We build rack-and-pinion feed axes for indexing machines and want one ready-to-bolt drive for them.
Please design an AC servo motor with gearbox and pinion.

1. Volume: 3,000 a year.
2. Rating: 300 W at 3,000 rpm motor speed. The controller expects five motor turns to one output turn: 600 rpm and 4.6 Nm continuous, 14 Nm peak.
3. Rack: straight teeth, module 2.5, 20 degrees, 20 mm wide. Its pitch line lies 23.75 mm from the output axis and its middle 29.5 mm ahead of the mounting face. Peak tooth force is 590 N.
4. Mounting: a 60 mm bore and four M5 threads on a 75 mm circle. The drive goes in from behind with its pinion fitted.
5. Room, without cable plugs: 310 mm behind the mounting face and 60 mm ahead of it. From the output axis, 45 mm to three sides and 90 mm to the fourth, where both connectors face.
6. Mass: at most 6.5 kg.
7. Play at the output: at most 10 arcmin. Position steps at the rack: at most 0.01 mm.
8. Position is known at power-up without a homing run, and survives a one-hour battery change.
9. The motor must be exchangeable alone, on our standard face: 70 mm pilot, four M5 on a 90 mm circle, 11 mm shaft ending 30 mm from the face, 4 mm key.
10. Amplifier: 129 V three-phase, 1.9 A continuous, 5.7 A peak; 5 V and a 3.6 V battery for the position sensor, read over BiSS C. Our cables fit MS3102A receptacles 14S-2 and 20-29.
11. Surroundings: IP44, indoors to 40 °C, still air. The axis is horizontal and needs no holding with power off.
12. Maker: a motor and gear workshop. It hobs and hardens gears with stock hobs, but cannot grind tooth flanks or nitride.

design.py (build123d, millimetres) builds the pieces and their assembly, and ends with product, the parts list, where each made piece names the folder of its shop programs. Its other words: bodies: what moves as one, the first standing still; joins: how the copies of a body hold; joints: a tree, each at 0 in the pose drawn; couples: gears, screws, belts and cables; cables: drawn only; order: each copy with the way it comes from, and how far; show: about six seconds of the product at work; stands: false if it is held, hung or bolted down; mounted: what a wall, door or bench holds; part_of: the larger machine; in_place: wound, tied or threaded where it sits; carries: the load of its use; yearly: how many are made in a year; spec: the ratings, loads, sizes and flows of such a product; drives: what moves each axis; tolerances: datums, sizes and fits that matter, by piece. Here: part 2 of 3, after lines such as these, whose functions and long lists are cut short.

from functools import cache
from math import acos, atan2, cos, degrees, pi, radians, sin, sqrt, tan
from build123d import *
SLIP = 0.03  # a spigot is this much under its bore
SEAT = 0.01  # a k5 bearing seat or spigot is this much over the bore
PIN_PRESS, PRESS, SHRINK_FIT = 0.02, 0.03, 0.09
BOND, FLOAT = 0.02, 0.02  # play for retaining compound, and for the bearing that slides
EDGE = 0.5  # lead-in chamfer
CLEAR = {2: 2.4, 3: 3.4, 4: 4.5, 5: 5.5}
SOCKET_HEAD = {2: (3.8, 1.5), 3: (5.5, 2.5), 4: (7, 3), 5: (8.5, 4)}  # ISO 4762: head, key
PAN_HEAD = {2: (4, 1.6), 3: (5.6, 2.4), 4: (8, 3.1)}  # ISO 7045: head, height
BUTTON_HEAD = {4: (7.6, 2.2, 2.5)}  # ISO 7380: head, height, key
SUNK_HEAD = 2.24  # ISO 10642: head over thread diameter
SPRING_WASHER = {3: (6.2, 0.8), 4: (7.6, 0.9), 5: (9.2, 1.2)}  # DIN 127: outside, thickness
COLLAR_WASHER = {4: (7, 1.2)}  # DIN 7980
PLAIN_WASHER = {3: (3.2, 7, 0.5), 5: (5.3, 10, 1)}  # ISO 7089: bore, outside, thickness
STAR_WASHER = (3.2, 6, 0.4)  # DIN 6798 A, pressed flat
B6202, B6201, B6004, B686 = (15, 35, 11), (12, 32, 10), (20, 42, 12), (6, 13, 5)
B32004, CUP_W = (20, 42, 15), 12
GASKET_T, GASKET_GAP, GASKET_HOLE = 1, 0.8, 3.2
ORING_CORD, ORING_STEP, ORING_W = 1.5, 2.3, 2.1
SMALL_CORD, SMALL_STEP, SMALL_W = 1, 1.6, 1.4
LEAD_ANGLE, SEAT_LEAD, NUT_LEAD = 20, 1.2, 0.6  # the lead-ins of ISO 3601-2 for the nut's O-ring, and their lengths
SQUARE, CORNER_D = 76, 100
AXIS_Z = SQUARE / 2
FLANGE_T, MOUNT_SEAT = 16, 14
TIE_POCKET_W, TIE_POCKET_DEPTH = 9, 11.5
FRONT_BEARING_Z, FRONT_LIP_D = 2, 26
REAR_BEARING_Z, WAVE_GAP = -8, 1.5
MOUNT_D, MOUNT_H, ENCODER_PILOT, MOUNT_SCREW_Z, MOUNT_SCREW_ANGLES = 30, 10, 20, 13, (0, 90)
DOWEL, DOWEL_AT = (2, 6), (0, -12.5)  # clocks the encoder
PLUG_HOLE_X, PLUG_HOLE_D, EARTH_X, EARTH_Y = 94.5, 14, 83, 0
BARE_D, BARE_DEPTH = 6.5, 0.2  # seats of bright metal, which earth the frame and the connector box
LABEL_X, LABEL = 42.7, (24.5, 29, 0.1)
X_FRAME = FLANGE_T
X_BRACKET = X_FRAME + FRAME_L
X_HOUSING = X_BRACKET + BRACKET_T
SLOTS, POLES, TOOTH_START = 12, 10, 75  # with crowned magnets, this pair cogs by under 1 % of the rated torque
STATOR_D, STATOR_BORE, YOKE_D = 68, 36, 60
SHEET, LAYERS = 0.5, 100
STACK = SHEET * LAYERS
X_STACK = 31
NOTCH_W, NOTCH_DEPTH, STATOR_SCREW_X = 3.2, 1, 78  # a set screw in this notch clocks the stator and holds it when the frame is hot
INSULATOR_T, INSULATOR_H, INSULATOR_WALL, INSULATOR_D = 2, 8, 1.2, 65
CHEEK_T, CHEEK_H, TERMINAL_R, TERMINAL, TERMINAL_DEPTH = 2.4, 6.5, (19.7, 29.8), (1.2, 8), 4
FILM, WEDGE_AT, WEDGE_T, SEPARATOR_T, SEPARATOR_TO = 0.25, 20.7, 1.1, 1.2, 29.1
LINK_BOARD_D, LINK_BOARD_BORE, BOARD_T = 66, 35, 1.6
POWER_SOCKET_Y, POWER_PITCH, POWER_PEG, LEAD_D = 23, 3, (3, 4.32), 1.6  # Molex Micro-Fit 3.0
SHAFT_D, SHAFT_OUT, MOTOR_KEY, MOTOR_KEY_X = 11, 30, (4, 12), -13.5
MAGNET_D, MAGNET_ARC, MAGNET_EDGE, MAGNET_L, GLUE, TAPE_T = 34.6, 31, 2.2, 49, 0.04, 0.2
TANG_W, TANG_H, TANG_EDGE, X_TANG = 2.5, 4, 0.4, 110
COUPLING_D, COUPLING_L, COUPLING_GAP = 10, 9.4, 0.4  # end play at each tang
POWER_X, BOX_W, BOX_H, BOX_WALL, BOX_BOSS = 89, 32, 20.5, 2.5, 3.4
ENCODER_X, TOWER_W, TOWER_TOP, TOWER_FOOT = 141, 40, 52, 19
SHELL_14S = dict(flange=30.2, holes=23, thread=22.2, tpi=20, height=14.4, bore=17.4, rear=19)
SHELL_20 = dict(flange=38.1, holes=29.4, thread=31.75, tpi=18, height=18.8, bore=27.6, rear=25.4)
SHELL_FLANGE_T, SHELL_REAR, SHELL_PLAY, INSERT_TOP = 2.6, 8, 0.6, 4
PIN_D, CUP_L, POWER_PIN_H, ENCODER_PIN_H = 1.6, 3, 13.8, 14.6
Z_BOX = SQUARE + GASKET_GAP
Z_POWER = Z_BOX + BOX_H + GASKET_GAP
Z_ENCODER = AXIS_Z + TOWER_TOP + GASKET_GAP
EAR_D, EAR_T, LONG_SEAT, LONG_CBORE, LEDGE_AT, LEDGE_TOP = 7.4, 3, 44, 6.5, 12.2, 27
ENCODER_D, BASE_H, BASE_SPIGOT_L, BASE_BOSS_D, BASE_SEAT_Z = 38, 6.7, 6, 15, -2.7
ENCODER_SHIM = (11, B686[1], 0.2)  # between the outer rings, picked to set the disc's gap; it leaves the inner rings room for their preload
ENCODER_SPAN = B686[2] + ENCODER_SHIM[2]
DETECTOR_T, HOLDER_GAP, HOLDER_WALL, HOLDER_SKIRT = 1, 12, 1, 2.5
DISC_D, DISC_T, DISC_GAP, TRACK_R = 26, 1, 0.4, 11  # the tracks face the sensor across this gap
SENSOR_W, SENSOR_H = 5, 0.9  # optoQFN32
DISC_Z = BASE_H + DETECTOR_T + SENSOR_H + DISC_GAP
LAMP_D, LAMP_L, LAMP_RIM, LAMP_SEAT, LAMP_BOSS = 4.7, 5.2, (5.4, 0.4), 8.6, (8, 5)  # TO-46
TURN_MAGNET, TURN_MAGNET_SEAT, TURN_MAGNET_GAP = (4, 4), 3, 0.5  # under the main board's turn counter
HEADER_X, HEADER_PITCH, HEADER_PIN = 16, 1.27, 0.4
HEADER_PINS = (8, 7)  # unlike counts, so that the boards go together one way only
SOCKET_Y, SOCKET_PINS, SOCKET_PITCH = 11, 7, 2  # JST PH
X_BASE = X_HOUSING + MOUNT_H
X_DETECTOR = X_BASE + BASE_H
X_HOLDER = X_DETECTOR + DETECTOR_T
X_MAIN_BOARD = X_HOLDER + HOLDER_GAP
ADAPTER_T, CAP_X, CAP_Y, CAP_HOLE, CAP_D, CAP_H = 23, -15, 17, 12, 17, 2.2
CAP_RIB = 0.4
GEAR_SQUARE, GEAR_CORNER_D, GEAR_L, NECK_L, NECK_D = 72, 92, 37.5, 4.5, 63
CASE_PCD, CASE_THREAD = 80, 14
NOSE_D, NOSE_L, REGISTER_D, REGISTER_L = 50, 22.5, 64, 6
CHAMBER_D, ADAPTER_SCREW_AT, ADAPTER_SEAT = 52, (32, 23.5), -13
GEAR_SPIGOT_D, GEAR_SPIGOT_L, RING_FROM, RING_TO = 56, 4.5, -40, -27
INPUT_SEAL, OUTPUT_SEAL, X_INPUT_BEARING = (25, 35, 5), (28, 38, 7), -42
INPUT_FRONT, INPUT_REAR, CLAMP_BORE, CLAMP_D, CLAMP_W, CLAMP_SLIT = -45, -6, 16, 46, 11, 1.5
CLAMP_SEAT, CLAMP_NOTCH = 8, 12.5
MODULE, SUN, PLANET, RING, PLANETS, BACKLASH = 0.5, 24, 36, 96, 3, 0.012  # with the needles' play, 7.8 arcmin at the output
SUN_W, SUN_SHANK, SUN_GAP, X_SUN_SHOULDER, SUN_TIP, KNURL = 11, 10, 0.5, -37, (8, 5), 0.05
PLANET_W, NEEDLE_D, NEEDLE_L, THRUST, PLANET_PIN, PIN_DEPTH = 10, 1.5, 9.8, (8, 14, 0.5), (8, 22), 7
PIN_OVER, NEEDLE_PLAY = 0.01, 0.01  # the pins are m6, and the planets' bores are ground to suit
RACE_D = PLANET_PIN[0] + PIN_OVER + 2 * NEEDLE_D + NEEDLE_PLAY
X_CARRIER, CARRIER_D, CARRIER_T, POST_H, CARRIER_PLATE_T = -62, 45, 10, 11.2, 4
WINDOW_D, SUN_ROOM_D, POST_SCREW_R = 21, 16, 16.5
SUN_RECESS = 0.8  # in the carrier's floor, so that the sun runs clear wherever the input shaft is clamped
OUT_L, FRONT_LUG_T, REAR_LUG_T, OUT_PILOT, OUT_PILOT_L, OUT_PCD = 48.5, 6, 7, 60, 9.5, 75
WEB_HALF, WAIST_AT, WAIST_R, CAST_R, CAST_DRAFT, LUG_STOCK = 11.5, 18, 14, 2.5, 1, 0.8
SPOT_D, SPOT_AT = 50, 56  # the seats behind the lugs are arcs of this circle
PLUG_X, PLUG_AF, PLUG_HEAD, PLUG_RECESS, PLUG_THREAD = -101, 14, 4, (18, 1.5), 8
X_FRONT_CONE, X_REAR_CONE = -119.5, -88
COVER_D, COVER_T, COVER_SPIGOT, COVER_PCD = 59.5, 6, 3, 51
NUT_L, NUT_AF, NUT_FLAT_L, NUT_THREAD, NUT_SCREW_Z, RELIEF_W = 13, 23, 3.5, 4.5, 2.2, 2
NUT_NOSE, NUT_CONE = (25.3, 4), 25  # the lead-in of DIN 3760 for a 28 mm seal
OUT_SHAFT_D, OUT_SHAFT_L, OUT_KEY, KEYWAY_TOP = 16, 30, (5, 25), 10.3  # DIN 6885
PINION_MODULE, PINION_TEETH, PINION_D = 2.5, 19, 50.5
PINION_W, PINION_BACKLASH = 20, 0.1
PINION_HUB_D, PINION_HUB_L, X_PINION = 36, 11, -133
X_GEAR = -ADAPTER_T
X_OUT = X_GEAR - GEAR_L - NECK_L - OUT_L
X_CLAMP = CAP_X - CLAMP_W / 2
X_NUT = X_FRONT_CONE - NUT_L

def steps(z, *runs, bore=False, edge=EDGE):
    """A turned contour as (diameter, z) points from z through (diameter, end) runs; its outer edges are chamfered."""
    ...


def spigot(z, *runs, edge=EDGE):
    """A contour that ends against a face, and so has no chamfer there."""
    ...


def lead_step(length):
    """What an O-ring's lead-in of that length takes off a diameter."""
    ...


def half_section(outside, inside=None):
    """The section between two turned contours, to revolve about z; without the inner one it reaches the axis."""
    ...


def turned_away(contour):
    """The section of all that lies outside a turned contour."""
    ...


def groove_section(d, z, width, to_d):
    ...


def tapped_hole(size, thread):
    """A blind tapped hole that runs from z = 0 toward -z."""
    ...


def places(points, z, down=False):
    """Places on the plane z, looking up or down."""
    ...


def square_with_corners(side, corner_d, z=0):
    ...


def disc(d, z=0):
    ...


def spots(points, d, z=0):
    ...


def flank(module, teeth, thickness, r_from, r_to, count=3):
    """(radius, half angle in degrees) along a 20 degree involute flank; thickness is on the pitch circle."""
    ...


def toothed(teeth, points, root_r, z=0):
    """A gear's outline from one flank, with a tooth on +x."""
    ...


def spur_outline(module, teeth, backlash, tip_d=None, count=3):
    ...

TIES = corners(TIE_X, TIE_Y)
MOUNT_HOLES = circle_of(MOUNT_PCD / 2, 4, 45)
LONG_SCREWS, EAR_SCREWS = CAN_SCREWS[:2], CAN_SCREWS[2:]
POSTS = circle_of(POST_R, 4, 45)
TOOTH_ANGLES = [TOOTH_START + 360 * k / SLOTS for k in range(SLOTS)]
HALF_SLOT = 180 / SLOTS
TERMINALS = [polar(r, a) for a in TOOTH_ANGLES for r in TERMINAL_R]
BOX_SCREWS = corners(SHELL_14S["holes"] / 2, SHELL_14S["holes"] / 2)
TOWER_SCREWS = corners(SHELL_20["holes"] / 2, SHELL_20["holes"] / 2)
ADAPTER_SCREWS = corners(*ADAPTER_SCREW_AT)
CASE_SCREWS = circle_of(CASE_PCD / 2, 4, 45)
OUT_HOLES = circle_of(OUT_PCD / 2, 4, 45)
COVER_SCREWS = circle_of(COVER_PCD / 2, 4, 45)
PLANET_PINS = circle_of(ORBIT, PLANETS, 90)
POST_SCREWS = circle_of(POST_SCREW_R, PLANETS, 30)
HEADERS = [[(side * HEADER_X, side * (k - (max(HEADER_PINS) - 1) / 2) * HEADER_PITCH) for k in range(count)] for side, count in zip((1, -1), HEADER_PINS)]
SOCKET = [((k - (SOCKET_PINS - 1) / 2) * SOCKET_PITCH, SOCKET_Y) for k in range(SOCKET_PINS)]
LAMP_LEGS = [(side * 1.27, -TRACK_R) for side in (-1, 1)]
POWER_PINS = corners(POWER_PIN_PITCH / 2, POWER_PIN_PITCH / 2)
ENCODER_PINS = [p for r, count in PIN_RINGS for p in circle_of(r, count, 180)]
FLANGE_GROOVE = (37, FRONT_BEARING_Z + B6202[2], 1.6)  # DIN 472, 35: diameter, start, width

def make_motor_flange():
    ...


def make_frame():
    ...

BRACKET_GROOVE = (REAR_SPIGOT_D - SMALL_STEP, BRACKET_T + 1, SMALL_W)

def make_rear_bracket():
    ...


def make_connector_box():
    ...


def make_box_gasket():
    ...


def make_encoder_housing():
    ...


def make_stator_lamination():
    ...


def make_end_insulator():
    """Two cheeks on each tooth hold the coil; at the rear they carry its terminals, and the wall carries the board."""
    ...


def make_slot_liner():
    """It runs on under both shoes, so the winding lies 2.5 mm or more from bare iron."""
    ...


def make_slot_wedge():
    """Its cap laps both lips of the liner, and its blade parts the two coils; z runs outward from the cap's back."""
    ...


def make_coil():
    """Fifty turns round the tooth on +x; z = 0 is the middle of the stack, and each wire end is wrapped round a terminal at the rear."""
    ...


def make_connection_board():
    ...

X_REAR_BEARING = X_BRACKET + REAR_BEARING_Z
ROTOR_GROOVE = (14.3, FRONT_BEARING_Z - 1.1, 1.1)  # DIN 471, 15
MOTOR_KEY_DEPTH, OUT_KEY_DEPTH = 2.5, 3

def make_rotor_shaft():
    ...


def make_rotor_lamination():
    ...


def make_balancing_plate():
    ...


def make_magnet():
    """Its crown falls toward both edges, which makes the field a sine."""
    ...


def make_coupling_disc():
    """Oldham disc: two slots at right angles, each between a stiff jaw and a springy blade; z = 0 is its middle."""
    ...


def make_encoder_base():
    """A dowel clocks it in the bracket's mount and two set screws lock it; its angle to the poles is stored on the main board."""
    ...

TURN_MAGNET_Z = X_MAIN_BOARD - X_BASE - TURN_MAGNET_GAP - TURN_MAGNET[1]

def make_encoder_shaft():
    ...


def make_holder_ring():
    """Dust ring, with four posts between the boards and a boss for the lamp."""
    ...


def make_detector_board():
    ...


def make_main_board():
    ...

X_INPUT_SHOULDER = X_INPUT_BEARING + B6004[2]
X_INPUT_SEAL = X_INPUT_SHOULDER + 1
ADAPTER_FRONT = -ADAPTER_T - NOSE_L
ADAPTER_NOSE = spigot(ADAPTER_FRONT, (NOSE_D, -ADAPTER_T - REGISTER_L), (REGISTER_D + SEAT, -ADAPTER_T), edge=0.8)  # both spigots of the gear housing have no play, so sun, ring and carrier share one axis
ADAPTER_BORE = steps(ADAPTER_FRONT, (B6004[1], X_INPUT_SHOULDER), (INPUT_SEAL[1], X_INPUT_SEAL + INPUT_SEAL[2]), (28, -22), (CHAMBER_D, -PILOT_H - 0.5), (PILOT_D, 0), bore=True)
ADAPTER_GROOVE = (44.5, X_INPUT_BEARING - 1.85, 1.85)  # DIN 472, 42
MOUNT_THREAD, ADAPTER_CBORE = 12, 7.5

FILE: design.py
def make_adapter():
    with BuildPart() as adapter:
        extrude(square_with_corners(SQUARE, CORNER_D), ADAPTER_FRONT)
        for section in (turned_away(ADAPTER_NOSE), half_section(ADAPTER_BORE), groove_section(*ADAPTER_GROOVE, 40)):
            revolve(section, Axis.Z, mode=Mode.SUBTRACT)
        with Locations(MOUNT_HOLES):
            add(tapped_hole(5, MOUNT_THREAD), mode=Mode.SUBTRACT)
        with Locations(ADAPTER_SCREWS):
            CounterBoreHole(CLEAR[4] / 2, ADAPTER_CBORE / 2, -ADAPTER_SEAT, ADAPTER_T)
        with BuildSketch(Plane.XZ.offset(-SQUARE / 2)):  # the way in for the clamp's key
            with Locations((CAP_Y, CAP_X)):
                Circle(CAP_HOLE / 2)
        extrude(amount=SQUARE / 2 - 6, mode=Mode.SUBTRACT)
    return adapter.part


INPUT_OUTSIDE = steps(INPUT_FRONT, (B6004[0] + SEAT, X_INPUT_SHOULDER), (INPUT_SEAL[0], X_CLAMP), (CLAMP_BORE - SLIP, INPUT_REAR))
INPUT_BORE = steps(INPUT_FRONT, (SUN_SHANK, X_SUN_SHOULDER), (SUN_TIP[0], -SHAFT_OUT - 1), (SHAFT_D + 0.01, INPUT_REAR), bore=True, edge=0.3)
INPUT_GROOVE = (19, X_INPUT_BEARING - 1.3, 1.3)  # DIN 471, 20
CLAMP_GROOVE = (15.2, X_CLAMP + CLAMP_W, 1.1)  # DIN 471, 16; it keeps the loosened clamp under the key hole


def make_input_shaft():
    """Hollow; the slit that lets it close on the motor shaft also takes the key."""
    with BuildPart() as shaft:
        revolve(half_section(INPUT_OUTSIDE, INPUT_BORE), Axis.Z)
        for groove in (INPUT_GROOVE, CLAMP_GROOVE):
            revolve(groove_section(*groove, 25), Axis.Z, mode=Mode.SUBTRACT)
        with Locations((0, 0, X_CLAMP + 0.5)):
            Box(30, MOTOR_KEY[0] + SLIP, 30, align=(Align.CENTER, Align.CENTER, Align.MIN), mode=Mode.SUBTRACT)
    return shaft.part


CLAMP_OUTSIDE = steps(0, (CLAMP_D, CLAMP_W))
CLAMP_INSIDE = steps(0, (CLAMP_BORE, CLAMP_W), bore=True)


def make_clamp_ring():
    with BuildPart() as ring:
        revolve(half_section(CLAMP_OUTSIDE, CLAMP_INSIDE), Axis.Z)
        Box(CLAMP_D, CLAMP_SLIT, 3 * CLAMP_W, align=(Align.MIN, Align.CENTER, Align.CENTER), mode=Mode.SUBTRACT)
        with Locations((CLAMP_NOTCH, CLAMP_SEAT, 0)):  # the seat for the screw's head
            Box(CLAMP_D, CLAMP_D, 3 * CLAMP_W, align=(Align.MIN, Align.MIN, Align.CENTER), mode=Mode.SUBTRACT)
        for d, length in ((5, CLAMP_D), (CLEAR[5], -CLAMP_D)):
            with BuildSketch(Plane.XZ):
                with Locations((CAP_Y, CLAMP_W / 2)):
                    Circle(d / 2)
            extrude(amount=length, mode=Mode.SUBTRACT)
    return ring.part


X_SUN = X_CARRIER + SUN_GAP
SUN_SHOULDER = X_SUN_SHOULDER - X_SUN
SUN_L = SUN_SHOULDER + SUN_TIP[1]
SUN_STEM = steps(0, (MODULE * (SUN + 2), SUN_W), (SUN_SHANK + PIN_PRESS, SUN_SHOULDER), (SUN_TIP[0] + KNURL, SUN_L), edge=0.3)[4:]


def make_sun():
    """It is pressed in up to its shoulder: the ground shank centres it, and the knurled tip keys it."""
    with BuildPart() as sun:
        extrude(spur_outline(MODULE, SUN, BACKLASH), SUN_W)
        revolve(half_section(SUN_STEM), Axis.Z)
    return sun.part


PLANET_BORE = steps(0, (RACE_D, PLANET_W), bore=True, edge=0.3)


def make_planet():
    with BuildPart() as planet:
        extrude(spur_outline(MODULE, PLANET, BACKLASH), PLANET_W)
        revolve(half_section(PLANET_BORE), Axis.Z, mode=Mode.SUBTRACT)
    return planet.part


GEAR_FRONT = -GEAR_L - NECK_L - GEAR_SPIGOT_L
RING_TIP_D, RING_ROOT_D = MODULE * (RING - 1.8), MODULE * (RING + 2.5)  # short tips clear the planets' root fillets
RING_GAP = flank(MODULE, RING, pi * MODULE / 2 + BACKLASH, RING_TIP_D / 2, RING_ROOT_D / 2, count=7)
GEAR_OUTSIDE = spigot(GEAR_FRONT, (GEAR_SPIGOT_D + SEAT, -GEAR_L - NECK_L), (NECK_D, -GEAR_L))
GEAR_BORE = steps(GEAR_FRONT, (50.5, RING_FROM), (RING_TIP_D, RING_TO), (REGISTER_D, -ORING_W), (REGISTER_D + ORING_STEP, 0), bore=True, edge=0.4)
ADAPTER_THREAD = 12


def make_gear_housing():
    with BuildPart() as housing:
        extrude(square_with_corners(GEAR_SQUARE, GEAR_CORNER_D), GEAR_FRONT)
        revolve(turned_away(GEAR_OUTSIDE), Axis.Z, mode=Mode.SUBTRACT)
        revolve(half_section(GEAR_BORE), Axis.Z, mode=Mode.SUBTRACT)
        gaps = flank(MODULE, RING, pi * MODULE / 2 + BACKLASH, RING_TIP_D / 2 - 0.1, RING_ROOT_D / 2)
        extrude(toothed(RING, gaps, gaps[0][0], RING_FROM - 1).rotate(Axis.Z, 180 / RING), RING_TO - RING_FROM + 2, dir=(0, 0, 1), mode=Mode.SUBTRACT)  # ring gear
        with Locations(ADAPTER_SCREWS):
            add(tapped_hole(4, ADAPTER_THREAD), mode=Mode.SUBTRACT)
        with Locations(places(CASE_SCREWS, -GEAR_L, down=True)):
            add(tapped_hole(5, CASE_THREAD), mode=Mode.SUBTRACT)
    return housing.part


CARRIER_TIP = X_PINION - OUT_SHAFT_L - X_CARRIER
CARRIER_RELIEF = (18.4, X_NUT + NUT_THREAD - X_CARRIER, RELIEF_W)
CARRIER_OUTSIDE = steps(CARRIER_TIP, (OUT_SHAFT_D - SEAT, X_PINION - X_CARRIER), (B32004[0], CARRIER_RELIEF[1] + 1),
                        (B32004[0] + SEAT, X_REAR_CONE + B32004[2] - X_CARRIER), (26, -CARRIER_T), (CARRIER_D, POST_H))
SEAT_FROM = CARRIER_RELIEF[1] + RELIEF_W
CARRIER_LEAD = [(B32004[0] + SEAT - lead_step(SEAT_LEAD), SEAT_FROM), (B32004[0] + SEAT, SEAT_FROM + SEAT_LEAD)]  # the O-ring and both bearing cones ride up it
OUT_KEY_Z = CARRIER_TIP + OUT_SHAFT_L / 2
POST_THREAD = 9.5


def make_carrier():
    """Output shaft and planet carrier in one forging."""
    with BuildPart() as carrier:
        revolve(half_section(CARRIER_OUTSIDE), Axis.Z)
        revolve(groove_section(*CARRIER_RELIEF, 25), Axis.Z, mode=Mode.SUBTRACT)
        revolve(turned_away(CARRIER_LEAD), Axis.Z, mode=Mode.SUBTRACT)
        with BuildSketch():
            Circle(SUN_ROOM_D / 2)
            with Locations(PLANET_PINS):
                Circle(WINDOW_D / 2)
        extrude(amount=POST_H, mode=Mode.SUBTRACT)
        extrude(disc(SUN_ROOM_D), -SUN_RECESS, mode=Mode.SUBTRACT)
        with BuildSketch():
            with Locations(PLANET_PINS):
                Circle((PLANET_PIN[0] - PIN_PRESS) / 2)
        extrude(amount=-PIN_DEPTH, mode=Mode.SUBTRACT)
        with BuildSketch():
            with Locations(PLANET_PINS):
                Circle(PLANET_PIN[0] / 2 - 0.1)
        extrude(amount=-PIN_DEPTH - 0.6, mode=Mode.SUBTRACT)
        with Locations(places(POST_SCREWS, POST_H)):
            add(tapped_hole(4, POST_THREAD), mode=Mode.SUBTRACT)
        with BuildSketch(Plane.XZ.offset(OUT_KEY_DEPTH - OUT_SHAFT_D / 2)):
            with Locations((0, OUT_KEY_Z)):
                SlotOverall(OUT_KEY[1], OUT_KEY[0], rotation=90)
        extrude(amount=-5, mode=Mode.SUBTRACT)
    return carrier.part


PLATE_OUTSIDE = steps(0, (CARRIER_D, CARRIER_PLATE_T), edge=0.3)
PLATE_BORE = steps(0, (15, CARRIER_PLATE_T), bore=True, edge=0.3)


def make_carrier_plate():
    with BuildPart() as plate:
        revolve(half_section(PLATE_OUTSIDE, PLATE_BORE), Axis.Z)
        with Locations(PLANET_PINS):
            Hole(PLANET_PIN[0] / 2)
        with Locations(places(POST_SCREWS, CARRIER_PLATE_T)):
            CounterSinkHole(CLEAR[4] / 2, SUNK_HEAD * 4 / 2, counter_sink_angle=90)
    return plate.part


OUT_NOSE = spigot(-OUT_PILOT_L, (OUT_PILOT - 0.02, 0))  # pilot 60 g6
CUP_SEAT = B32004[1] - PRESS
OUT_BORE = steps(-OUT_PILOT_L, (CUP_SEAT, X_FRONT_CONE + B32004[2] - X_OUT), (37, X_REAR_CONE - X_OUT), (CUP_SEAT, OUT_L - 9), (47, OUT_L - GEAR_SPIGOT_L - 0.3),
                 (GEAR_SPIGOT_D, OUT_L - ORING_W), (GEAR_SPIGOT_D + ORING_STEP, OUT_L), bore=True)
PLUG_PLANE = Plane((PLUG_RECESS[1] - GEAR_SQUARE / 2, 0, PLUG_X - X_OUT), x_dir=(0, 0, 1), z_dir=(-1, 0, 0))
COVER_THREAD, FILL_D = 7, 4


def drafted_block(half_width, z0, z1, slope):
    """A long block across the housing that narrows (or, with a negative slope, widens) upward and downward from the parting."""
    with BuildPart() as block:
        with BuildSketch(Plane.XZ):
            with Locations((0, (z0 + z1) / 2)):
                Rectangle(2 * half_width, z1 - z0)
        extrude(amount=GEAR_SQUARE / 2, taper=slope)
        mirror(about=Plane.XZ)
    return block.part


@cache
def waist_relief():
    """One of the four hollows between the lugs, with the casting's draft and fillets."""
    far = GEAR_SQUARE / 2 + 12
    out = WEB_HALF - (WAIST_AT - WEB_HALF) * 12 / (GEAR_SQUARE / 2 - WAIST_AT)
    with BuildPart() as relief:
        with BuildSketch() as section:
            Polygon((out, far), (WAIST_AT, WAIST_AT), (far, out), (far, far), align=None)
            fillet(section.vertices().sort_by_distance((0, 0, 0))[0], WAIST_R)
        extrude(amount=OUT_L)
        for z, side in ((FRONT_LUG_T + LUG_STOCK, 1), (OUT_L - REAR_LUG_T - LUG_STOCK, -1)):
            split(bisect_by=Plane((0, GEAR_SQUARE / 2, z), z_dir=(0, tan(radians(CAST_DRAFT)), side)))
        fillet(relief.edges().filter_by(lambda e: abs(e.tangent_at().Z) < 0.5 and max(e.center().X, e.center().Y) < far - 1), CAST_R)
    return relief.part


@cache
def output_casting(stock=0):
    with BuildPart() as casting:
        add(drafted_block(GEAR_SQUARE / 2 + 0.3, -stock - 0.7, OUT_L + stock + 0.7, CAST_DRAFT))
        extrude(disc(GEAR_CORNER_D, -10), OUT_L + 20, mode=Mode.INTERSECT)
        fillet(casting.edges().filter_by(lambda e: abs(e.tangent_at().Z) > 0.9 and abs(e.center().Y) > 1), 2)
        extrude(disc(OUT_PILOT + 2 * stock, 0), -OUT_PILOT_L - stock)
        reliefs = [waist_relief(), waist_relief().mirror(Plane.YZ)]
        add(reliefs + [r.mirror(Plane.XZ) for r in reliefs], mode=Mode.SUBTRACT)
    return casting.part


def make_output_housing():
    with BuildPart() as housing:
        add(output_casting())
        extrude(disc(200, OUT_L), 5, mode=Mode.SUBTRACT)
        revolve(turned_away(OUT_NOSE), Axis.Z, mode=Mode.SUBTRACT)
        revolve(half_section(OUT_BORE), Axis.Z, mode=Mode.SUBTRACT)
        for z, depth, holes in ((FRONT_LUG_T, 4, OUT_HOLES), (OUT_L - REAR_LUG_T, -4, CASE_SCREWS)):
            with BuildSketch(Plane.XY.offset(z)):
                with PolarLocations(SPOT_AT, 4, 45):
                    Circle(SPOT_D / 2)
            extrude(amount=depth, mode=Mode.SUBTRACT)
            with BuildSketch(Plane.XY.offset(z)):
                with Locations(holes):
                    Circle(CLEAR[5] / 2)
            extrude(amount=-2 * depth, mode=Mode.SUBTRACT)
        with Locations(places(COVER_SCREWS, -OUT_PILOT_L, down=True)):
            add(tapped_hole(3, COVER_THREAD), mode=Mode.SUBTRACT)
        with BuildSketch(PLUG_PLANE):
            Circle(PLUG_RECESS[0] / 2)
        extrude(amount=5, mode=Mode.SUBTRACT)
        with Locations(PLUG_PLANE):
            add(tapped_hole(10, PLUG_THREAD), mode=Mode.SUBTRACT)
            Hole(FILL_D / 2, 20)
    return housing.part


COVER_OUTSIDE = steps(-COVER_T, (COVER_D, 0), (CUP_SEAT - SLIP, COVER_SPIGOT), edge=0.4)
COVER_BORE = steps(-COVER_T, (OUTPUT_SEAL[1], OUTPUT_SEAL[2] - COVER_T), (33, COVER_SPIGOT), bore=True, edge=0.4)
COVER_GROOVE = (B32004[1] - SMALL_STEP, 0.8, SMALL_W)


def make_seal_cover():
    with BuildPart() as cover:
        revolve(half_section(COVER_OUTSIDE, COVER_BORE), Axis.Z)
        revolve(groove_section(*COVER_GROOVE, 50), Axis.Z, mode=Mode.SUBTRACT)
        with Locations(places(COVER_SCREWS, -COVER_T, down=True)):
            CounterSinkHole(CLEAR[3] / 2, SUNK_HEAD * 3 / 2, counter_sink_angle=90)
    return cover.part


NUT_TRACK_Z = NUT_NOSE[1] + (OUTPUT_SEAL[0] - NUT_NOSE[0]) / 2 / tan(radians(NUT_CONE))
NUT_OUTSIDE = [(NUT_NOSE[0] - 0.6, 0), (NUT_NOSE[0], 0.3), NUT_NOSE, (OUTPUT_SEAL[0], NUT_TRACK_Z), (OUTPUT_SEAL[0], NUT_L - EDGE), (OUTPUT_SEAL[0] - 2 * EDGE, NUT_L)]
NUT_RELIEF, NUT_LAND = (B32004[0] + 0.5, NUT_THREAD, RELIEF_W), B32004[0] + SEAT + BOND
NUT_GLAND = B32004[0] + SMALL_STEP
NUT_BORE = [(B32004[0] + 0.4, 0), (B32004[0], 0.2), (B32004[0], NUT_THREAD + 1),
            *steps(NUT_THREAD + 1, (NUT_LAND, NUT_L - SMALL_W), (NUT_GLAND, NUT_L), bore=True, edge=0.2)[1:-2], (NUT_GLAND, NUT_L - NUT_LEAD), (NUT_GLAND + lead_step(NUT_LEAD), NUT_L)]


def make_shaft_nut():
    """Sets the output bearings, and is centred on their seat. Flats and locking screws lie on the nose, under the lip of the seal,
    which rides up the cone onto a hardened track; an O-ring seals the bore."""
    with BuildPart() as nut:
        revolve(half_section(NUT_OUTSIDE, NUT_BORE), Axis.Z)
        revolve(groove_section(*NUT_RELIEF, 18), Axis.Z, mode=Mode.SUBTRACT)
        with BuildSketch():
            with Locations([(0, side * (NUT_AF / 2 + 5)) for side in (-1, 1)]):
                Rectangle(40, 10)
        extrude(amount=NUT_FLAT_L, mode=Mode.SUBTRACT)
        with Locations((0, 0, NUT_SCREW_Z)):
            Cylinder(3 / 2, 2 * OUTPUT_SEAL[0], rotation=(0, 90, 0), mode=Mode.SUBTRACT)
    return nut.part


PINION_L = PINION_W + PINION_HUB_L
PINION_HUB = spigot(-PINION_L, (PINION_HUB_D, -PINION_W))
PINION_BORE = steps(-PINION_L, (OUT_SHAFT_D, 0), bore=True, edge=0.3)
SET_SCREW_Z = -PINION_W - PINION_HUB_L / 2


def make_pinion():
    """The keyway, the set screw and one tooth lie on +x."""
    with BuildPart() as pinion:
        extrude(spur_outline(PINION_MODULE, PINION_TEETH, PINION_BACKLASH, PINION_D, count=7), PINION_W, dir=(0, 0, -1))
        revolve(half_section(PINION_HUB), Axis.Z)
        revolve(half_section(PINION_BORE), Axis.Z, mode=Mode.SUBTRACT)
        Box(KEYWAY_TOP, OUT_KEY[0], 3 * PINION_L, align=(Align.MIN, Align.CENTER, Align.CENTER), mode=Mode.SUBTRACT)
        with BuildSketch(Plane.YZ):
            with Locations((0, SET_SCREW_Z)):
                Circle(5 / 2)
        extrude(amount=PINION_HUB_D, mode=Mode.SUBTRACT)
    return pinion.part


# ================================================================ bought parts
@cache
def make_ring(bore, d, width, edge=0):
    with BuildPart() as ring:
        revolve(half_section(steps(0, (d, width), edge=edge), steps(0, (bore, width), bore=True, edge=edge)), Axis.Z)
    return ring.part


def ball_track(bore, d):
    """Diameters of a deep-groove bearing: the inner ring's shoulder, the pitch circle and the ball."""
    shoulder, ball = bore + 0.32 * (d - bore), 0.3 * (d - bore)
    return shoulder, shoulder + 0.85 * ball - 0.2, ball


@cache
def make_inner_ring(bore, d, width):
    shoulder, pitch, ball = ball_track(bore, d)
    with BuildPart() as ring:
        add(make_ring(bore, shoulder, width, 0.3))
        with Locations((0, 0, width / 2)):
            Torus(pitch / 2, ball / 2 + 0.02, mode=Mode.SUBTRACT)
    return ring.part


@cache
def make_outer_ring(bore, d, width):
    """With its shields and balls."""
    shoulder, pitch, ball = ball_track(bore, d)
    with BuildPart() as ring:
        add(make_ring(shoulder + 0.6, d, width, 0.3))
        with Locations((0, 0, width / 2)):
            with PolarLocations(pitch / 2, 8):
                Sphere(ball / 2)
    return ring.part


def make_cone():
    """Inner ring and rollers of the 32004; its large end is at z = 0."""
    bore, _, width = B32004
    with BuildPart() as cone:
        revolve(half_section([(28.5, 0), (29, 1.5), (37.5, 1.5), (38.4, 3), (33.2, 13.5), (26, 13.5), (25, width)], steps(0, (bore, width), bore=True, edge=0.6)), Axis.Z)
    return cone.part


def make_cup():
    _, d, width = B32004
    with BuildPart() as cup:
        revolve(half_section(steps(width - CUP_W, (d, width), edge=0.6), [(38.46, 3), (33.26, 13.5), (33.26, width)]), Axis.Z)
    return cup.part


def make_lip_seal(shaft, d, width):
    """The lip points to +z."""
    with BuildPart() as seal:
        revolve(half_section([(d - 0.8, 0), (d, 0.4), (d, width - 0.5), (d - 1, width)],
                             [(shaft + 1.5, 0), (shaft + 1.5, 1.5), (shaft - 0.3, width - 1.8), (shaft + 1, width - 1), (shaft + 3.5, width - 1), (shaft + 4, 1.5), (d - 3, 1.5), (d - 3, width)]), Axis.Z)
    return seal.part


def make_o_ring(bore, cord):
    with BuildPart() as ring:
        Torus((bore + cord) / 2, cord / 2)
    return ring.part


def make_circlip(groove_d, width, thickness, inside):
    """DIN 472 (inside a bore) or DIN 471, seated in its groove, with two eyes."""
    side = -1 if inside else 1
    eye_r = groove_d / 2 + side * (width / 2 + 0.9)
    with BuildPart() as clip:
        with BuildSketch():
            Circle(max(groove_d, groove_d + 2 * side * width) / 2)
            Circle(min(groove_d, groove_d + 2 * side * width) / 2, mode=Mode.SUBTRACT)
            Rectangle(2, groove_d, align=(Align.CENTER, Align.MIN), mode=Mode.SUBTRACT)
            with Locations([(x, sqrt(eye_r ** 2 - x ** 2)) for x in (-2.6, 2.6)]):
                Circle(width / 2 + 0.4)
                Circle(0.7, mode=Mode.SUBTRACT)
        extrude(amount=thickness)
    return clip.part


def make_wave_washer():
    """It stands 3 high when free, and is drawn only a little higher than its gap."""
    d, rise, thickness = B6201[1] - 0.5, WAVE_GAP + 0.2, 0.3
    with BuildPart() as washer:
        with BuildSketch(Plane.XZ):
            with BuildLine():
                wave = [(d * k / 14, (rise - thickness) * (1 - cos(2 * pi * k / 6.4)) / 2) for k in range(-8, 9)]
                Spline(wave)
                Spline([(x, z + thickness) for x, z in wave])
                for x, z in (wave[0], wave[-1]):
                    Line((x, z), (x, z + thickness))
            make_face()
        extrude(amount=d, both=True)
        revolve(groove_section(d - 5, -1, 5, d), Axis.Z, mode=Mode.INTERSECT)
    return washer.part


def shank(size, length, top=0):
    return [(0.76 * size, -length), (size, 0.12 * size - length), (size, top)]


def key_socket(across_flats, z):
    with BuildSketch(Plane.XY.offset(z)) as socket:
        RegularPolygon(across_flats / 2, 6, major_radius=False)
    return socket.sketch


@cache
def make_cap_screw(size, length):
    head, key = SOCKET_HEAD[size]
    with BuildPart() as screw:
        revolve(half_section(shank(size, length) + [(head, 0), (head, 0.9 * size), (head - 0.16 * size, size)]), Axis.Z)
        extrude(key_socket(key, size), -0.55 * size, mode=Mode.SUBTRACT)
    return screw.part


def make_button_screw(size, length):
    head, height, key = BUTTON_HEAD[size]
    rim, crown = (head / 2, 0.15 * height), (0.2 * head, height)
    with BuildPart() as screw:
        with BuildSketch(Plane.XZ):
            with BuildLine():
                Polyline(crown, (0, height), (0, -length), *[(d / 2, z) for d, z in shank(size, length)], (head / 2, 0), rim)
                RadiusArc(crown, rim, 0.55 * head)
            make_face()
        revolve(axis=Axis.Z)
        extrude(key_socket(key, height), -0.6 * height, mode=Mode.SUBTRACT)
    return screw.part


@cache
def make_sunk_screw(size, length):
    with BuildPart() as screw:
        revolve(half_section(shank(size, length, size * (1 - SUNK_HEAD) / 2) + [(SUNK_HEAD * size, 0)]), Axis.Z)
        extrude(key_socket(size / 2 + 0.5, 0), -0.44 * size, mode=Mode.SUBTRACT)
    return screw.part


@cache
def make_pan_screw(size, length):
    head, height = PAN_HEAD[size]
    with BuildPart() as screw:
        revolve(half_section(shank(size, length) + [(head, 0), (head, height)]), Axis.Z)
        fillet(screw.edges().sort_by(Axis.Z)[-1], 0.55 * height)
        for turn in (0, 90):
            with BuildSketch(Plane.XZ.rotated((0, 0, turn))):
                Polygon((-0.55 * size, height), (-0.15 * size, 0.35 * height), (0.15 * size, 0.35 * height), (0.55 * size, height), align=None)
            extrude(amount=0.12 * size, both=True, mode=Mode.SUBTRACT)
    return screw.part


def make_hex_screw(size, length, across_flats, height):
    with BuildPart() as screw:
        revolve(half_section(shank(size, length) + [(1.16 * across_flats, 0), (1.16 * across_flats, height - 0.5), (0.95 * across_flats, height)]), Axis.Z)
        extrude(key_socket(across_flats, -length), length + height, mode=Mode.INTERSECT)
    return screw.part


def make_set_screw(size, length):
    with BuildPart() as screw:
        revolve(half_section(shank(size, length)), Axis.Z)
        extrude(key_socket(size / 2, 0), -0.6 * size, mode=Mode.SUBTRACT)
    return screw.part


@cache
def make_spring_washer(size, collar=False):
    """Pressed flat."""
    d, thickness = (COLLAR_WASHER if collar else SPRING_WASHER)[size]
    with BuildPart() as washer:
        revolve(groove_section(size + 0.1, 0, thickness, d), Axis.Z, 352)
    return washer.part


def make_pin(d, length):
    with BuildPart() as pin:
        revolve(half_section(steps(0, (d, length), edge=0.3)), Axis.Z)
    return pin.part


def make_key(width, length):
    """DIN 6885 A, lying along x on z = 0."""
    with BuildPart() as key:
        with BuildSketch():
            SlotOverall(length, width)
        extrude(amount=width)
    return key.part


def make_cap():
    """Push-in plug; its thin skirt gives under two ribs."""
    ribs = [point for z in (-4.5, -2.5) for point in ((CAP_HOLE - 0.1, z - 1), (CAP_HOLE + CAP_RIB, z), (CAP_HOLE - 0.1, z + 0.2))]
    with BuildPart() as cap:
        revolve(half_section([(CAP_HOLE - 1, -6), *ribs, (CAP_HOLE - 0.1, 0), (CAP_D, 0), (CAP_D, CAP_H)], [(CAP_HOLE - 2, -6), (CAP_HOLE - 2, CAP_H - 1), (0, CAP_H - 1), (0, CAP_H)]), Axis.Z)
        fillet(cap.edges().sort_by(Axis.Z)[-1], 1.2)
    return cap.part


def make_label():
    with BuildPart() as label:
        with BuildSketch():
            RectangleRounded(*LABEL[:2], 2)
        extrude(amount=LABEL[2])
    return label.part


def flange_outline(shell, hole, side):
    with BuildSketch() as outline:
        RectangleRounded(side, side, 3.6)
        Circle(hole / 2, mode=Mode.SUBTRACT)
        with GridLocations(shell["holes"], shell["holes"], 2, 2):
            Circle(GASKET_HOLE / 2, mode=Mode.SUBTRACT)
    return outline.sketch


def insert_d(shell):
    return shell["rear"] - 2.4


def make_receptacle(shell):
    """MS3102A shell; z = 0 is the underside of its flange, and its key is on -x."""
    top, pitch, major = SHELL_FLANGE_T + shell["height"], 25.4 / shell["tpi"], shell["thread"]
    minor, start = major - 1.1 * pitch, SHELL_FLANGE_T + 3
    crests = [start + (k + 0.5) * pitch for k in range(int((top - start - 1) / pitch))]
    thread = [p for z in crests for p in ((minor, z - 0.42 * pitch), (major, z - 0.08 * pitch), (major, z + 0.08 * pitch), (minor, z + 0.42 * pitch))]
    with BuildPart() as receptacle:
        extrude(flange_outline(shell, shell["rear"] - 1, shell["flange"]), SHELL_FLANGE_T)
        revolve(half_section([(shell["rear"], -SHELL_REAR), (shell["rear"], 1), (minor, 1), *thread, (minor, top - 0.4), (minor - 0.8, top)],
                             [(insert_d(shell), -SHELL_REAR), (insert_d(shell), INSERT_TOP), (shell["bore"], INSERT_TOP), (shell["bore"], top - 0.3), (shell["bore"] + 0.6, top)]), Axis.Z)
        with Locations((-shell["bore"] / 2, 0, INSERT_TOP)):
            Box(1.8, 1.6, top - INSERT_TOP - 1, align=(Align.CENTER, Align.CENTER, Align.MIN))
    return receptacle.part


def make_insert(shell, pins):
    with BuildPart() as insert:
        with BuildSketch(Plane.XY.offset(-SHELL_REAR)):
            Circle(insert_d(shell) / 2)
            with Locations(pins):
                Circle(PIN_D / 2, mode=Mode.SUBTRACT)
        extrude(amount=SHELL_REAR + INSERT_TOP)
    return insert.part


def make_contact(height):
    """A pin with its solder cup."""
    with BuildPart() as contact:
        revolve(half_section([(PIN_D + 0.8, -SHELL_REAR - CUP_L), (PIN_D + 0.8, -SHELL_REAR), (PIN_D, -SHELL_REAR), (PIN_D, height)]), Axis.Z)
        fillet(contact.edges().sort_by(Axis.Z)[-1], 0.7)
    return contact.part

def make_flange_gasket(shell):
    with BuildPart() as gasket:
        extrude(flange_outline(shell, shell["rear"] + SHELL_PLAY, shell["flange"] + 1), GASKET_T)
    return gasket.part


POWER_SOCKET, POWER_BACK, POWER_NOSE, POWER_PLUG = (12.65, 9.9, 4.4), -1, (9, 7, 2.8), (9.85, 7, 4.2)
POWER_MOUTH = POWER_BACK + POWER_SOCKET[1]
LATCH_W, LATCH_T, LATCH_AT, BARB = 3, 0.8, POWER_MOUTH - 3, 0.6


def power_nose():
    """The section of the plug's nose; one bevelled corner keys it."""
    with BuildSketch(Plane((0, POWER_MOUTH, POWER_SOCKET[2] / 2), x_dir=(1, 0, 0), z_dir=(0, -1, 0))) as nose:
        Rectangle(POWER_NOSE[0], POWER_NOSE[2])
        chamfer(nose.vertices().sort_by_distance((POWER_NOSE[0], POWER_NOSE[2], 0))[0], 0.8)
    return nose.sketch


def make_power_socket():
    """Molex 43650-0300; its mouth looks to +y, and the ramp on its roof takes the plug's latch."""
    roof = POWER_SOCKET[2]
    with BuildPart() as socket:
        with Locations((0, POWER_BACK, 0)):
            Box(*POWER_SOCKET, align=(Align.CENTER, Align.MIN, Align.MIN))
        extrude(power_nose(), POWER_NOSE[1], mode=Mode.SUBTRACT)
        with BuildSketch(Plane.YZ):
            Polygon((LATCH_AT, roof), (LATCH_AT + 2, roof), (LATCH_AT, roof + BARB + 0.1), align=None)
        extrude(amount=LATCH_W / 2, both=True)
        with BuildSketch():
            with GridLocations(POWER_PITCH, 0, 3, 1):
                Rectangle(0.64, 0.64)
            with Locations((0, POWER_PEG[1])):
                Circle(POWER_PEG[0] / 2 - 0.05)
        extrude(amount=-3.2)
    return socket.part


def make_power_plug():
    """Molex 43645-0300, in the socket's coordinates."""
    roof, end, hook = POWER_SOCKET[2], POWER_MOUTH + POWER_PLUG[1], LATCH_AT - 0.05
    under = roof + BARB + 0.2
    with BuildPart() as plug:
        extrude(power_nose(), POWER_NOSE[1])
        with Locations((0, POWER_MOUTH, roof / 2)):
            Box(*POWER_PLUG, align=(Align.CENTER, Align.MIN, Align.CENTER))
        with BuildSketch(Plane.YZ):
            Polygon((end, roof / 2), (end, under + LATCH_T), (hook - 2, under + LATCH_T), (hook - 2, under), (hook - 0.5, roof + 0.1), (hook, roof + 0.1),
                    (hook, under), (end - 1.5, under), (end - 1.5, roof / 2), align=None)
        extrude(amount=LATCH_W / 2, both=True)
    return plug.part


def make_star_washer():
    bore, d, thickness = STAR_WASHER
    with BuildPart() as washer:
        add(make_ring(bore, d, thickness))
        with PolarLocations(d / 2, 9):
            Box(1.4, 0.4, 3 * thickness, mode=Mode.SUBTRACT)
    return washer.part


LUG_T, LUG_REACH = 0.8, 4.5


def make_earth_lug():
    """Ring terminal, bent up beside its screw."""
    with BuildPart() as lug:
        with BuildSketch():
            Circle(3)
            Rectangle(3, LUG_REACH, align=(Align.CENTER, Align.MIN))
            Circle(1.6, mode=Mode.SUBTRACT)
        extrude(amount=LUG_T)
        with Locations((0, LUG_REACH + 0.5, 0)):
            Cylinder(1.5, 3.5, align=(Align.CENTER, Align.CENTER, Align.MIN))
    return lug.part


def make_lamp():
    """A TO-46 can whose lens gives a parallel beam, wider than the three tracks."""
    with BuildPart() as lamp:
        revolve(half_section([(LAMP_RIM[0], 0), LAMP_RIM, (LAMP_D, LAMP_RIM[1]), (LAMP_D, LAMP_L - 1.2), (LAMP_D - 0.7, LAMP_L - 1.2), (LAMP_D - 0.7, LAMP_L)]), Axis.Z)
        fillet(lamp.edges().sort_by(Axis.Z)[-1], 1.1)
        extrude(spots([(x, 0) for x, _ in LAMP_LEGS], 0.45), -5.5)
    return lamp.part


def make_sensor():
    """Its photodiodes are cut to the pitch of each track, and so are their own mask."""
    with BuildPart() as sensor:
        Box(SENSOR_W, SENSOR_W, SENSOR_H, align=(Align.CENTER, Align.CENTER, Align.MIN))
    return sensor.part


def make_header(pins):
    """The body of a board-stacking pin strip; its origin is its first pin, on the detector board's face."""
    with BuildPart() as header:
        with BuildSketch():
            with Locations((0, (pins - 1) * HEADER_PITCH / 2)):
                Rectangle(2.1, pins * HEADER_PITCH)
            with Locations([(0, k * HEADER_PITCH) for k in range(pins)]):
                Rectangle(HEADER_PIN, HEADER_PIN, mode=Mode.SUBTRACT)
        extrude(amount=HOLDER_GAP)
    return header.part


def make_header_pin():
    with BuildPart() as pin:
        with BuildSketch(Plane.XY.offset(-DETECTOR_T - 0.5)):
            Rectangle(HEADER_PIN, HEADER_PIN)
        extrude(amount=DETECTOR_T + HOLDER_GAP + BOARD_T + 1.5)
    return pin.part


SOCKET_BODY, PLUG_BODY, SOCKET_OFF, PLUG_FLOOR = (15.9, 4.5, 6), (14.6, 3.3, 6.8), -0.55, 1.2


def make_socket():
    """JST B7B-PH-K; its mouth looks to +z, and a slot in one wall keys the plug."""
    upright = (Align.CENTER, Align.CENTER, Align.MIN)
    with BuildPart() as socket:
        with Locations((0, SOCKET_OFF, 0)):
            Box(*SOCKET_BODY, align=upright)
        with Locations((0, SOCKET_OFF, PLUG_FLOOR)):
            Box(*PLUG_BODY, align=upright, mode=Mode.SUBTRACT)
            Box(3, 10, 10, align=(Align.CENTER, Align.MIN, Align.MIN), mode=Mode.SUBTRACT)
        with BuildSketch():
            with Locations([(x, 0) for x, _ in SOCKET]):
                Rectangle(0.5, 0.5)
        extrude(amount=-3.4)
    return socket.part


def make_harness_plug():
    with BuildPart() as plug:
        with Locations((0, SOCKET_OFF, PLUG_FLOOR)):
            Box(*PLUG_BODY, align=(Align.CENTER, Align.CENTER, Align.MIN))
            Box(2.8, SOCKET_BODY[1] / 2, PLUG_BODY[2], align=(Align.CENTER, Align.MIN, Align.MIN))
    return plug.part


# ================================================================ assembly
def on_axis(x, turn=0, flip=False):
    """A place on the main axis; flipped, the piece's z points to the pinion."""
    return Plane((x, 0, AXIS_Z), x_dir=(0, 1, 0), z_dir=(1, 0, 0)).location * Rot(0, 0, turn) * Rot(180 * flip, 0, 0)


def round_axis(x, points, flip=False, turn=0):
    return [on_axis(x) * Pos(u, v) * Rot(0, 0, turn) * Rot(180 * flip, 0, 0) for u, v in points]


def on_top(x, z, points):
    return [Pos(x + u, v, z) for u, v in points]


X_PLANET = X_CARRIER + (POST_H - PLANET_W) / 2
X_PLATE = X_CARRIER + POST_H
X_CASE_SEAT = X_OUT + OUT_L - REAR_LUG_T
X_LINK_BOARD = X_STACK + STACK + INSULATOR_H
SLOT_ANGLES = [a + HALF_SLOT for a in TOOTH_ANGLES]
WASHER_3, WASHER_4, WASHER_5 = (SPRING_WASHER[size][1] for size in (3, 4, 5))
Z_LUG = SQUARE - BARE_DEPTH + STAR_WASHER[2]
Z_BOX_WASHER, X_MOTOR_WASHER = Z_POWER + SHELL_FLANGE_T + PLAIN_WASHER[3][2], MOUNT_SEAT + PLAIN_WASHER[5][2]
SQUEEZE = (GASKET_T - GASKET_GAP) / 2
PLUG_PLACE = on_axis(X_OUT) * PLUG_PLANE.location
SOCKET_PLACE = on_axis(X_MAIN_BOARD + BOARD_T) * Pos(0, SOCKET_Y)
POWER_PLACE = on_axis(X_LINK_BOARD + BOARD_T) * Pos(0, POWER_SOCKET_Y)

if __name__ == "__main__":
    stator_lamination, rotor_lamination = make_stator_lamination(), make_rotor_lamination()
    insulator, liner, wedge, coil = make_end_insulator(), make_slot_liner(), make_slot_wedge(), make_coil()
    magnet, balancing_plate, planet = make_magnet(), make_balancing_plate(), make_planet()
    cone, cup, planet_pin = make_cone(), make_cup(), make_pin(PLANET_PIN[0] + PIN_OVER, PLANET_PIN[1])
    terminal = make_pin(*TERMINAL)
    power_pin, encoder_pin, header_pin = make_contact(POWER_PIN_H), make_contact(ENCODER_PIN_H), make_header_pin()
    flange_screw, case_screw = make_button_screw(4, 16), make_hex_screw(5, 25, 8, 3.5)
    cone_places = [on_axis(X_FRONT_CONE), on_axis(X_REAR_CONE + B32004[2], flip=True)]
    encoder_bearings = [on_axis(X_BASE + BASE_SEAT_Z + k * ENCODER_SPAN) for k in range(2)]
    assembly = Compound(children=[
        on_axis(X_FRAME) * make_frame(),  # Frame-1
        on_axis(0) * make_motor_flange(),  # Motor flange-1
        on_axis(X_BRACKET) * make_rear_bracket(),  # Rear bracket-1
        *[p * make_spring_washer(4) for p in round_axis(TIE_POCKET_DEPTH, TIES, flip=True)],  # Spring washer M4
        *[p * flange_screw for p in round_axis(TIE_POCKET_DEPTH - WASHER_4, TIES, flip=True)],  # Flange screw
        *[p * make_spring_washer(4) for p in round_axis(X_HOUSING, TIES)],  # Spring washer M4
        *[p * make_pan_screw(4, 16) for p in round_axis(X_HOUSING + WASHER_4, TIES)],  # Bracket screw
        Pos(LABEL_X, 0, SQUARE) * make_label(),  # Rating label-1
        *[on_axis(X_STACK + k * SHEET) * stator_lamination for k in range(LAYERS)],  # Stator lamination
        on_axis(X_STACK, 2 * TOOTH_START, flip=True) * insulator,  # End insulator-1
        on_axis(X_STACK + STACK) * insulator,  # End insulator-2
        *[p * terminal for p in round_axis(X_STACK + STACK + CHEEK_H - TERMINAL_DEPTH, TERMINALS)],  # Terminal pin
        *[on_axis(X_STACK - INSULATOR_T, a) * liner for a in SLOT_ANGLES],  # Slot liner
        *[on_axis(X_STACK + STACK / 2, a) * Pos(WEDGE_AT, 0) * Rot(90, 90, 0) * wedge for a in SLOT_ANGLES],  # Slot wedge
        *[on_axis(X_STACK + STACK / 2, a) * coil for a in TOOTH_ANGLES],  # Coil
        on_axis(X_LINK_BOARD) * make_connection_board(),  # Connection board-1
        POWER_PLACE * make_power_socket(),  # Power socket-1
        POWER_PLACE * make_power_plug(),  # Power plug-1
        on_axis(0) * make_rotor_shaft(),  # Rotor shaft-1
        *[on_axis(X_STACK + k * SHEET) * rotor_lamination for k in range(LAYERS)],  # Rotor lamination
        *[p * balancing_plate for p in (on_axis(X_STACK, flip=True), on_axis(X_STACK + STACK))],  # Balancing plate
        *[on_axis(X_STACK + (STACK - MAGNET_L) / 2, 360 * k / POLES) * magnet for k in range(POLES)],  # Magnet
        on_axis(X_STACK - 2) * make_ring(MAGNET_D, MAGNET_D + 2 * TAPE_T, STACK + 4),  # Rotor tape-1
        on_axis(MOTOR_KEY_X) * Pos(SHAFT_D / 2 - MOTOR_KEY_DEPTH, 0) * Rot(0, 90, 0) * make_key(*MOTOR_KEY),  # Motor key-1
        on_axis(FRONT_BEARING_Z) * make_outer_ring(*B6202),  # Front bearing outer-1
        on_axis(FRONT_BEARING_Z) * make_inner_ring(*B6202),  # Front bearing inner-1
        on_axis(FLANGE_GROOVE[1]) * make_circlip(FLANGE_GROOVE[0], 3.4, 1.5, True),  # Flange circlip-1
        on_axis(FRONT_BEARING_Z - 1) * make_circlip(ROTOR_GROOVE[0], 2.2, 1, False),  # Rotor circlip-1
        on_axis(X_REAR_BEARING) * make_outer_ring(*B6201),  # Rear bearing outer-1
        on_axis(X_REAR_BEARING) * make_inner_ring(*B6201),  # Rear bearing inner-1
        on_axis(X_REAR_BEARING + B6201[2] - 0.1) * make_wave_washer(),  # Wave washer-1
        Pos(EARTH_X, EARTH_Y, SQUARE - BARE_DEPTH) * make_star_washer(),  # Star washer-1
        Pos(EARTH_X, EARTH_Y, Z_LUG) * make_earth_lug(),  # Earth lug-1
        Pos(EARTH_X, EARTH_Y, Z_LUG + LUG_T) * make_spring_washer(3),  # Earth washer-1
        Pos(EARTH_X, EARTH_Y, Z_LUG + LUG_T + WASHER_3) * make_pan_screw(3, 6),  # Earth screw-1
        Pos(STATOR_SCREW_X, 0, AXIS_Z + STATOR_D / 2 - NOTCH_DEPTH + 5) * make_set_screw(3, 5),  # Stator screw-1
        Pos(POWER_X, 0, SQUARE - SQUEEZE) * make_box_gasket(),  # Box gasket-1
        Pos(POWER_X, 0, Z_BOX) * make_connector_box(),  # Connector box-1
        Pos(POWER_X, 0, Z_POWER - GASKET_GAP - SQUEEZE) * make_flange_gasket(SHELL_14S),  # Power gasket-1
        Pos(POWER_X, 0, Z_POWER) * make_receptacle(SHELL_14S),  # Power receptacle-1
        Pos(POWER_X, 0, Z_POWER) * make_insert(SHELL_14S, POWER_PINS),  # Power insert-1
        *[p * power_pin for p in on_top(POWER_X, Z_POWER, POWER_PINS)],  # Power pin
        *[p * make_ring(*PLAIN_WASHER[3]) for p in on_top(POWER_X, Z_POWER + SHELL_FLANGE_T, BOX_SCREWS)],  # Plain washer M3
        *[p * make_spring_washer(3) for p in on_top(POWER_X, Z_BOX_WASHER, BOX_SCREWS)],  # Spring washer M3
        *[p * make_pan_screw(3, 30) for p in on_top(POWER_X, Z_BOX_WASHER + WASHER_3, BOX_SCREWS)],  # Box screw
        on_axis(X_TANG + COUPLING_GAP + COUPLING_L / 2) * make_coupling_disc(),  # Coupling disc-1
        on_axis(X_BASE - DOWEL[1] / 2) * Pos(*DOWEL_AT) * make_pin(*DOWEL),  # Base dowel-1
        on_axis(X_BASE) * make_encoder_base(),  # Encoder base-1
        *[on_axis(X_BRACKET + MOUNT_SCREW_Z, a) * Pos(ENCODER_PILOT / 2 + 5, 0) * Rot(0, 90, 0) * make_set_screw(3, 5) for a in MOUNT_SCREW_ANGLES],  # Mount screw
        *[p * make_outer_ring(*B686) for p in encoder_bearings],  # Encoder bearing outer
        *[p * make_inner_ring(*B686) for p in encoder_bearings],  # Encoder bearing inner
        on_axis(X_BASE + BASE_SEAT_Z + B686[2]) * make_ring(*ENCODER_SHIM),  # Encoder shim-1
        on_axis(X_BASE) * make_encoder_shaft(),  # Encoder shaft-1
        on_axis(X_BASE + DISC_Z) * make_ring(B686[0], DISC_D, DISC_T),  # Code disc-1
        on_axis(X_BASE + TURN_MAGNET_Z) * make_pin(*TURN_MAGNET),  # Turn magnet-1
        on_axis(X_DETECTOR) * make_detector_board(),  # Detector board-1
        on_axis(X_HOLDER) * Pos(0, -TRACK_R) * make_sensor(),  # Encoder sensor-1
        on_axis(X_HOLDER) * Pos(*HEADERS[0][0]) * make_header(HEADER_PINS[0]),  # Header body-1
        *[p * header_pin for p in round_axis(X_HOLDER, HEADERS[0])],  # Header pin
        on_axis(X_HOLDER) * Pos(*HEADERS[1][0]) * Rot(0, 0, 180) * make_header(HEADER_PINS[1]),  # Short header body-1
        *[p * header_pin for p in round_axis(X_HOLDER, HEADERS[1])],  # Short header pin
        on_axis(X_HOLDER) * make_holder_ring(),  # Holder ring-1
        on_axis(X_HOLDER + LAMP_SEAT + LAMP_RIM[1]) * Pos(0, -TRACK_R) * Rot(180, 0, 0) * make_lamp(),  # Encoder lamp-1
        on_axis(X_MAIN_BOARD) * make_main_board(),  # Main board-1
        SOCKET_PLACE * make_socket(),  # Harness socket-1
        SOCKET_PLACE * make_harness_plug(),  # Harness plug-1
        *[p * make_pan_screw(2, 20) for p in round_axis(X_MAIN_BOARD + BOARD_T, POSTS)],  # Board screw
        on_axis(X_BRACKET + BRACKET_GROOVE[1] + SMALL_W / 2) * make_o_ring(42, SMALL_CORD),  # Encoder O-ring-1
        on_axis(X_HOUSING) * make_encoder_housing(),  # Encoder housing-1
        *[p * make_spring_washer(3) for p in round_axis(X_HOUSING + LONG_SEAT, LONG_SCREWS) + round_axis(X_HOUSING + EAR_T, EAR_SCREWS)],  # Spring washer M3
        *[p * make_cap_screw(3, 50) for p in round_axis(X_HOUSING + LONG_SEAT + WASHER_3, LONG_SCREWS)],  # Housing screw
        *[p * make_pan_screw(3, 8) for p in round_axis(X_HOUSING + EAR_T + WASHER_3, EAR_SCREWS)],  # Ear screw
        Pos(ENCODER_X, 0, Z_ENCODER - GASKET_GAP - SQUEEZE) * make_flange_gasket(SHELL_20),  # Encoder gasket-1
        Pos(ENCODER_X, 0, Z_ENCODER) * make_receptacle(SHELL_20),  # Encoder receptacle-1
        Pos(ENCODER_X, 0, Z_ENCODER) * make_insert(SHELL_20, ENCODER_PINS),  # Encoder insert-1
        *[p * encoder_pin for p in on_top(ENCODER_X, Z_ENCODER, ENCODER_PINS)],  # Encoder pin
        *[p * make_spring_washer(3) for p in on_top(ENCODER_X, Z_ENCODER + SHELL_FLANGE_T, TOWER_SCREWS)],  # Spring washer M3
        *[p * make_pan_screw(3, 10) for p in on_top(ENCODER_X, Z_ENCODER + SHELL_FLANGE_T + WASHER_3, TOWER_SCREWS)],  # Tower screw
        on_axis(0) * make_adapter(),  # Adapter-1
        *[p * make_ring(*PLAIN_WASHER[5]) for p in round_axis(MOUNT_SEAT, MOUNT_HOLES)],  # Plain washer M5
        *[p * make_spring_washer(5) for p in round_axis(X_MOTOR_WASHER, MOUNT_HOLES)],  # Spring washer M5
        *[p * make_cap_screw(5, 25) for p in round_axis(X_MOTOR_WASHER + WASHER_5, MOUNT_HOLES)],  # Motor screw
        *[p * make_spring_washer(4, collar=True) for p in round_axis(ADAPTER_SEAT, ADAPTER_SCREWS)],  # Adapter washer
        *[p * make_cap_screw(4, 20) for p in round_axis(ADAPTER_SEAT + COLLAR_WASHER[4][1], ADAPTER_SCREWS)],  # Adapter screw
        Pos(CAP_X, CAP_Y, SQUARE) * make_cap(),  # Cap-1
        on_axis(X_INPUT_SEAL + INPUT_SEAL[2], flip=True) * make_lip_seal(*INPUT_SEAL),  # Input seal-1
        on_axis(X_INPUT_BEARING) * make_outer_ring(*B6004),  # Input bearing outer-1
        on_axis(X_INPUT_BEARING) * make_inner_ring(*B6004),  # Input bearing inner-1
        on_axis(X_INPUT_BEARING, flip=True) * make_circlip(ADAPTER_GROOVE[0], 4.1, 1.75, True),  # Adapter circlip-1
        on_axis(X_INPUT_BEARING, flip=True) * make_circlip(INPUT_GROOVE[0], 2.6, 1.2, False),  # Input circlip-1
        on_axis(0) * make_input_shaft(),  # Input shaft-1
        on_axis(X_CLAMP) * make_clamp_ring(),  # Clamp ring-1
        Pos(CAP_X, CAP_Y, AXIS_Z + CLAMP_SEAT) * make_cap_screw(5, 16),  # Clamp screw-1
        on_axis(CLAMP_GROOVE[1] + 0.1) * make_circlip(CLAMP_GROOVE[0], 2.2, 1, False),  # Clamp circlip-1
        on_axis(X_SUN) * make_sun(),  # Sun-1
        on_axis(X_GEAR) * make_gear_housing(),  # Gear housing-1
        on_axis(X_GEAR - ORING_W / 2) * make_o_ring(REGISTER_D, ORING_CORD),  # Adapter O-ring-1
        on_axis(X_OUT + OUT_L - ORING_W / 2) * make_o_ring(GEAR_SPIGOT_D, ORING_CORD),  # Housing O-ring-1
        on_axis(X_CARRIER) * make_carrier(),  # Carrier-1
        *[p * planet_pin for p in round_axis(X_CARRIER - PIN_DEPTH, PLANET_PINS)],  # Planet pin
        *[p * make_ring(THRUST[0] + 0.05, *THRUST[1:]) for x in (X_CARRIER, X_PLATE - THRUST[2]) for p in round_axis(x, PLANET_PINS)],  # Thrust washer
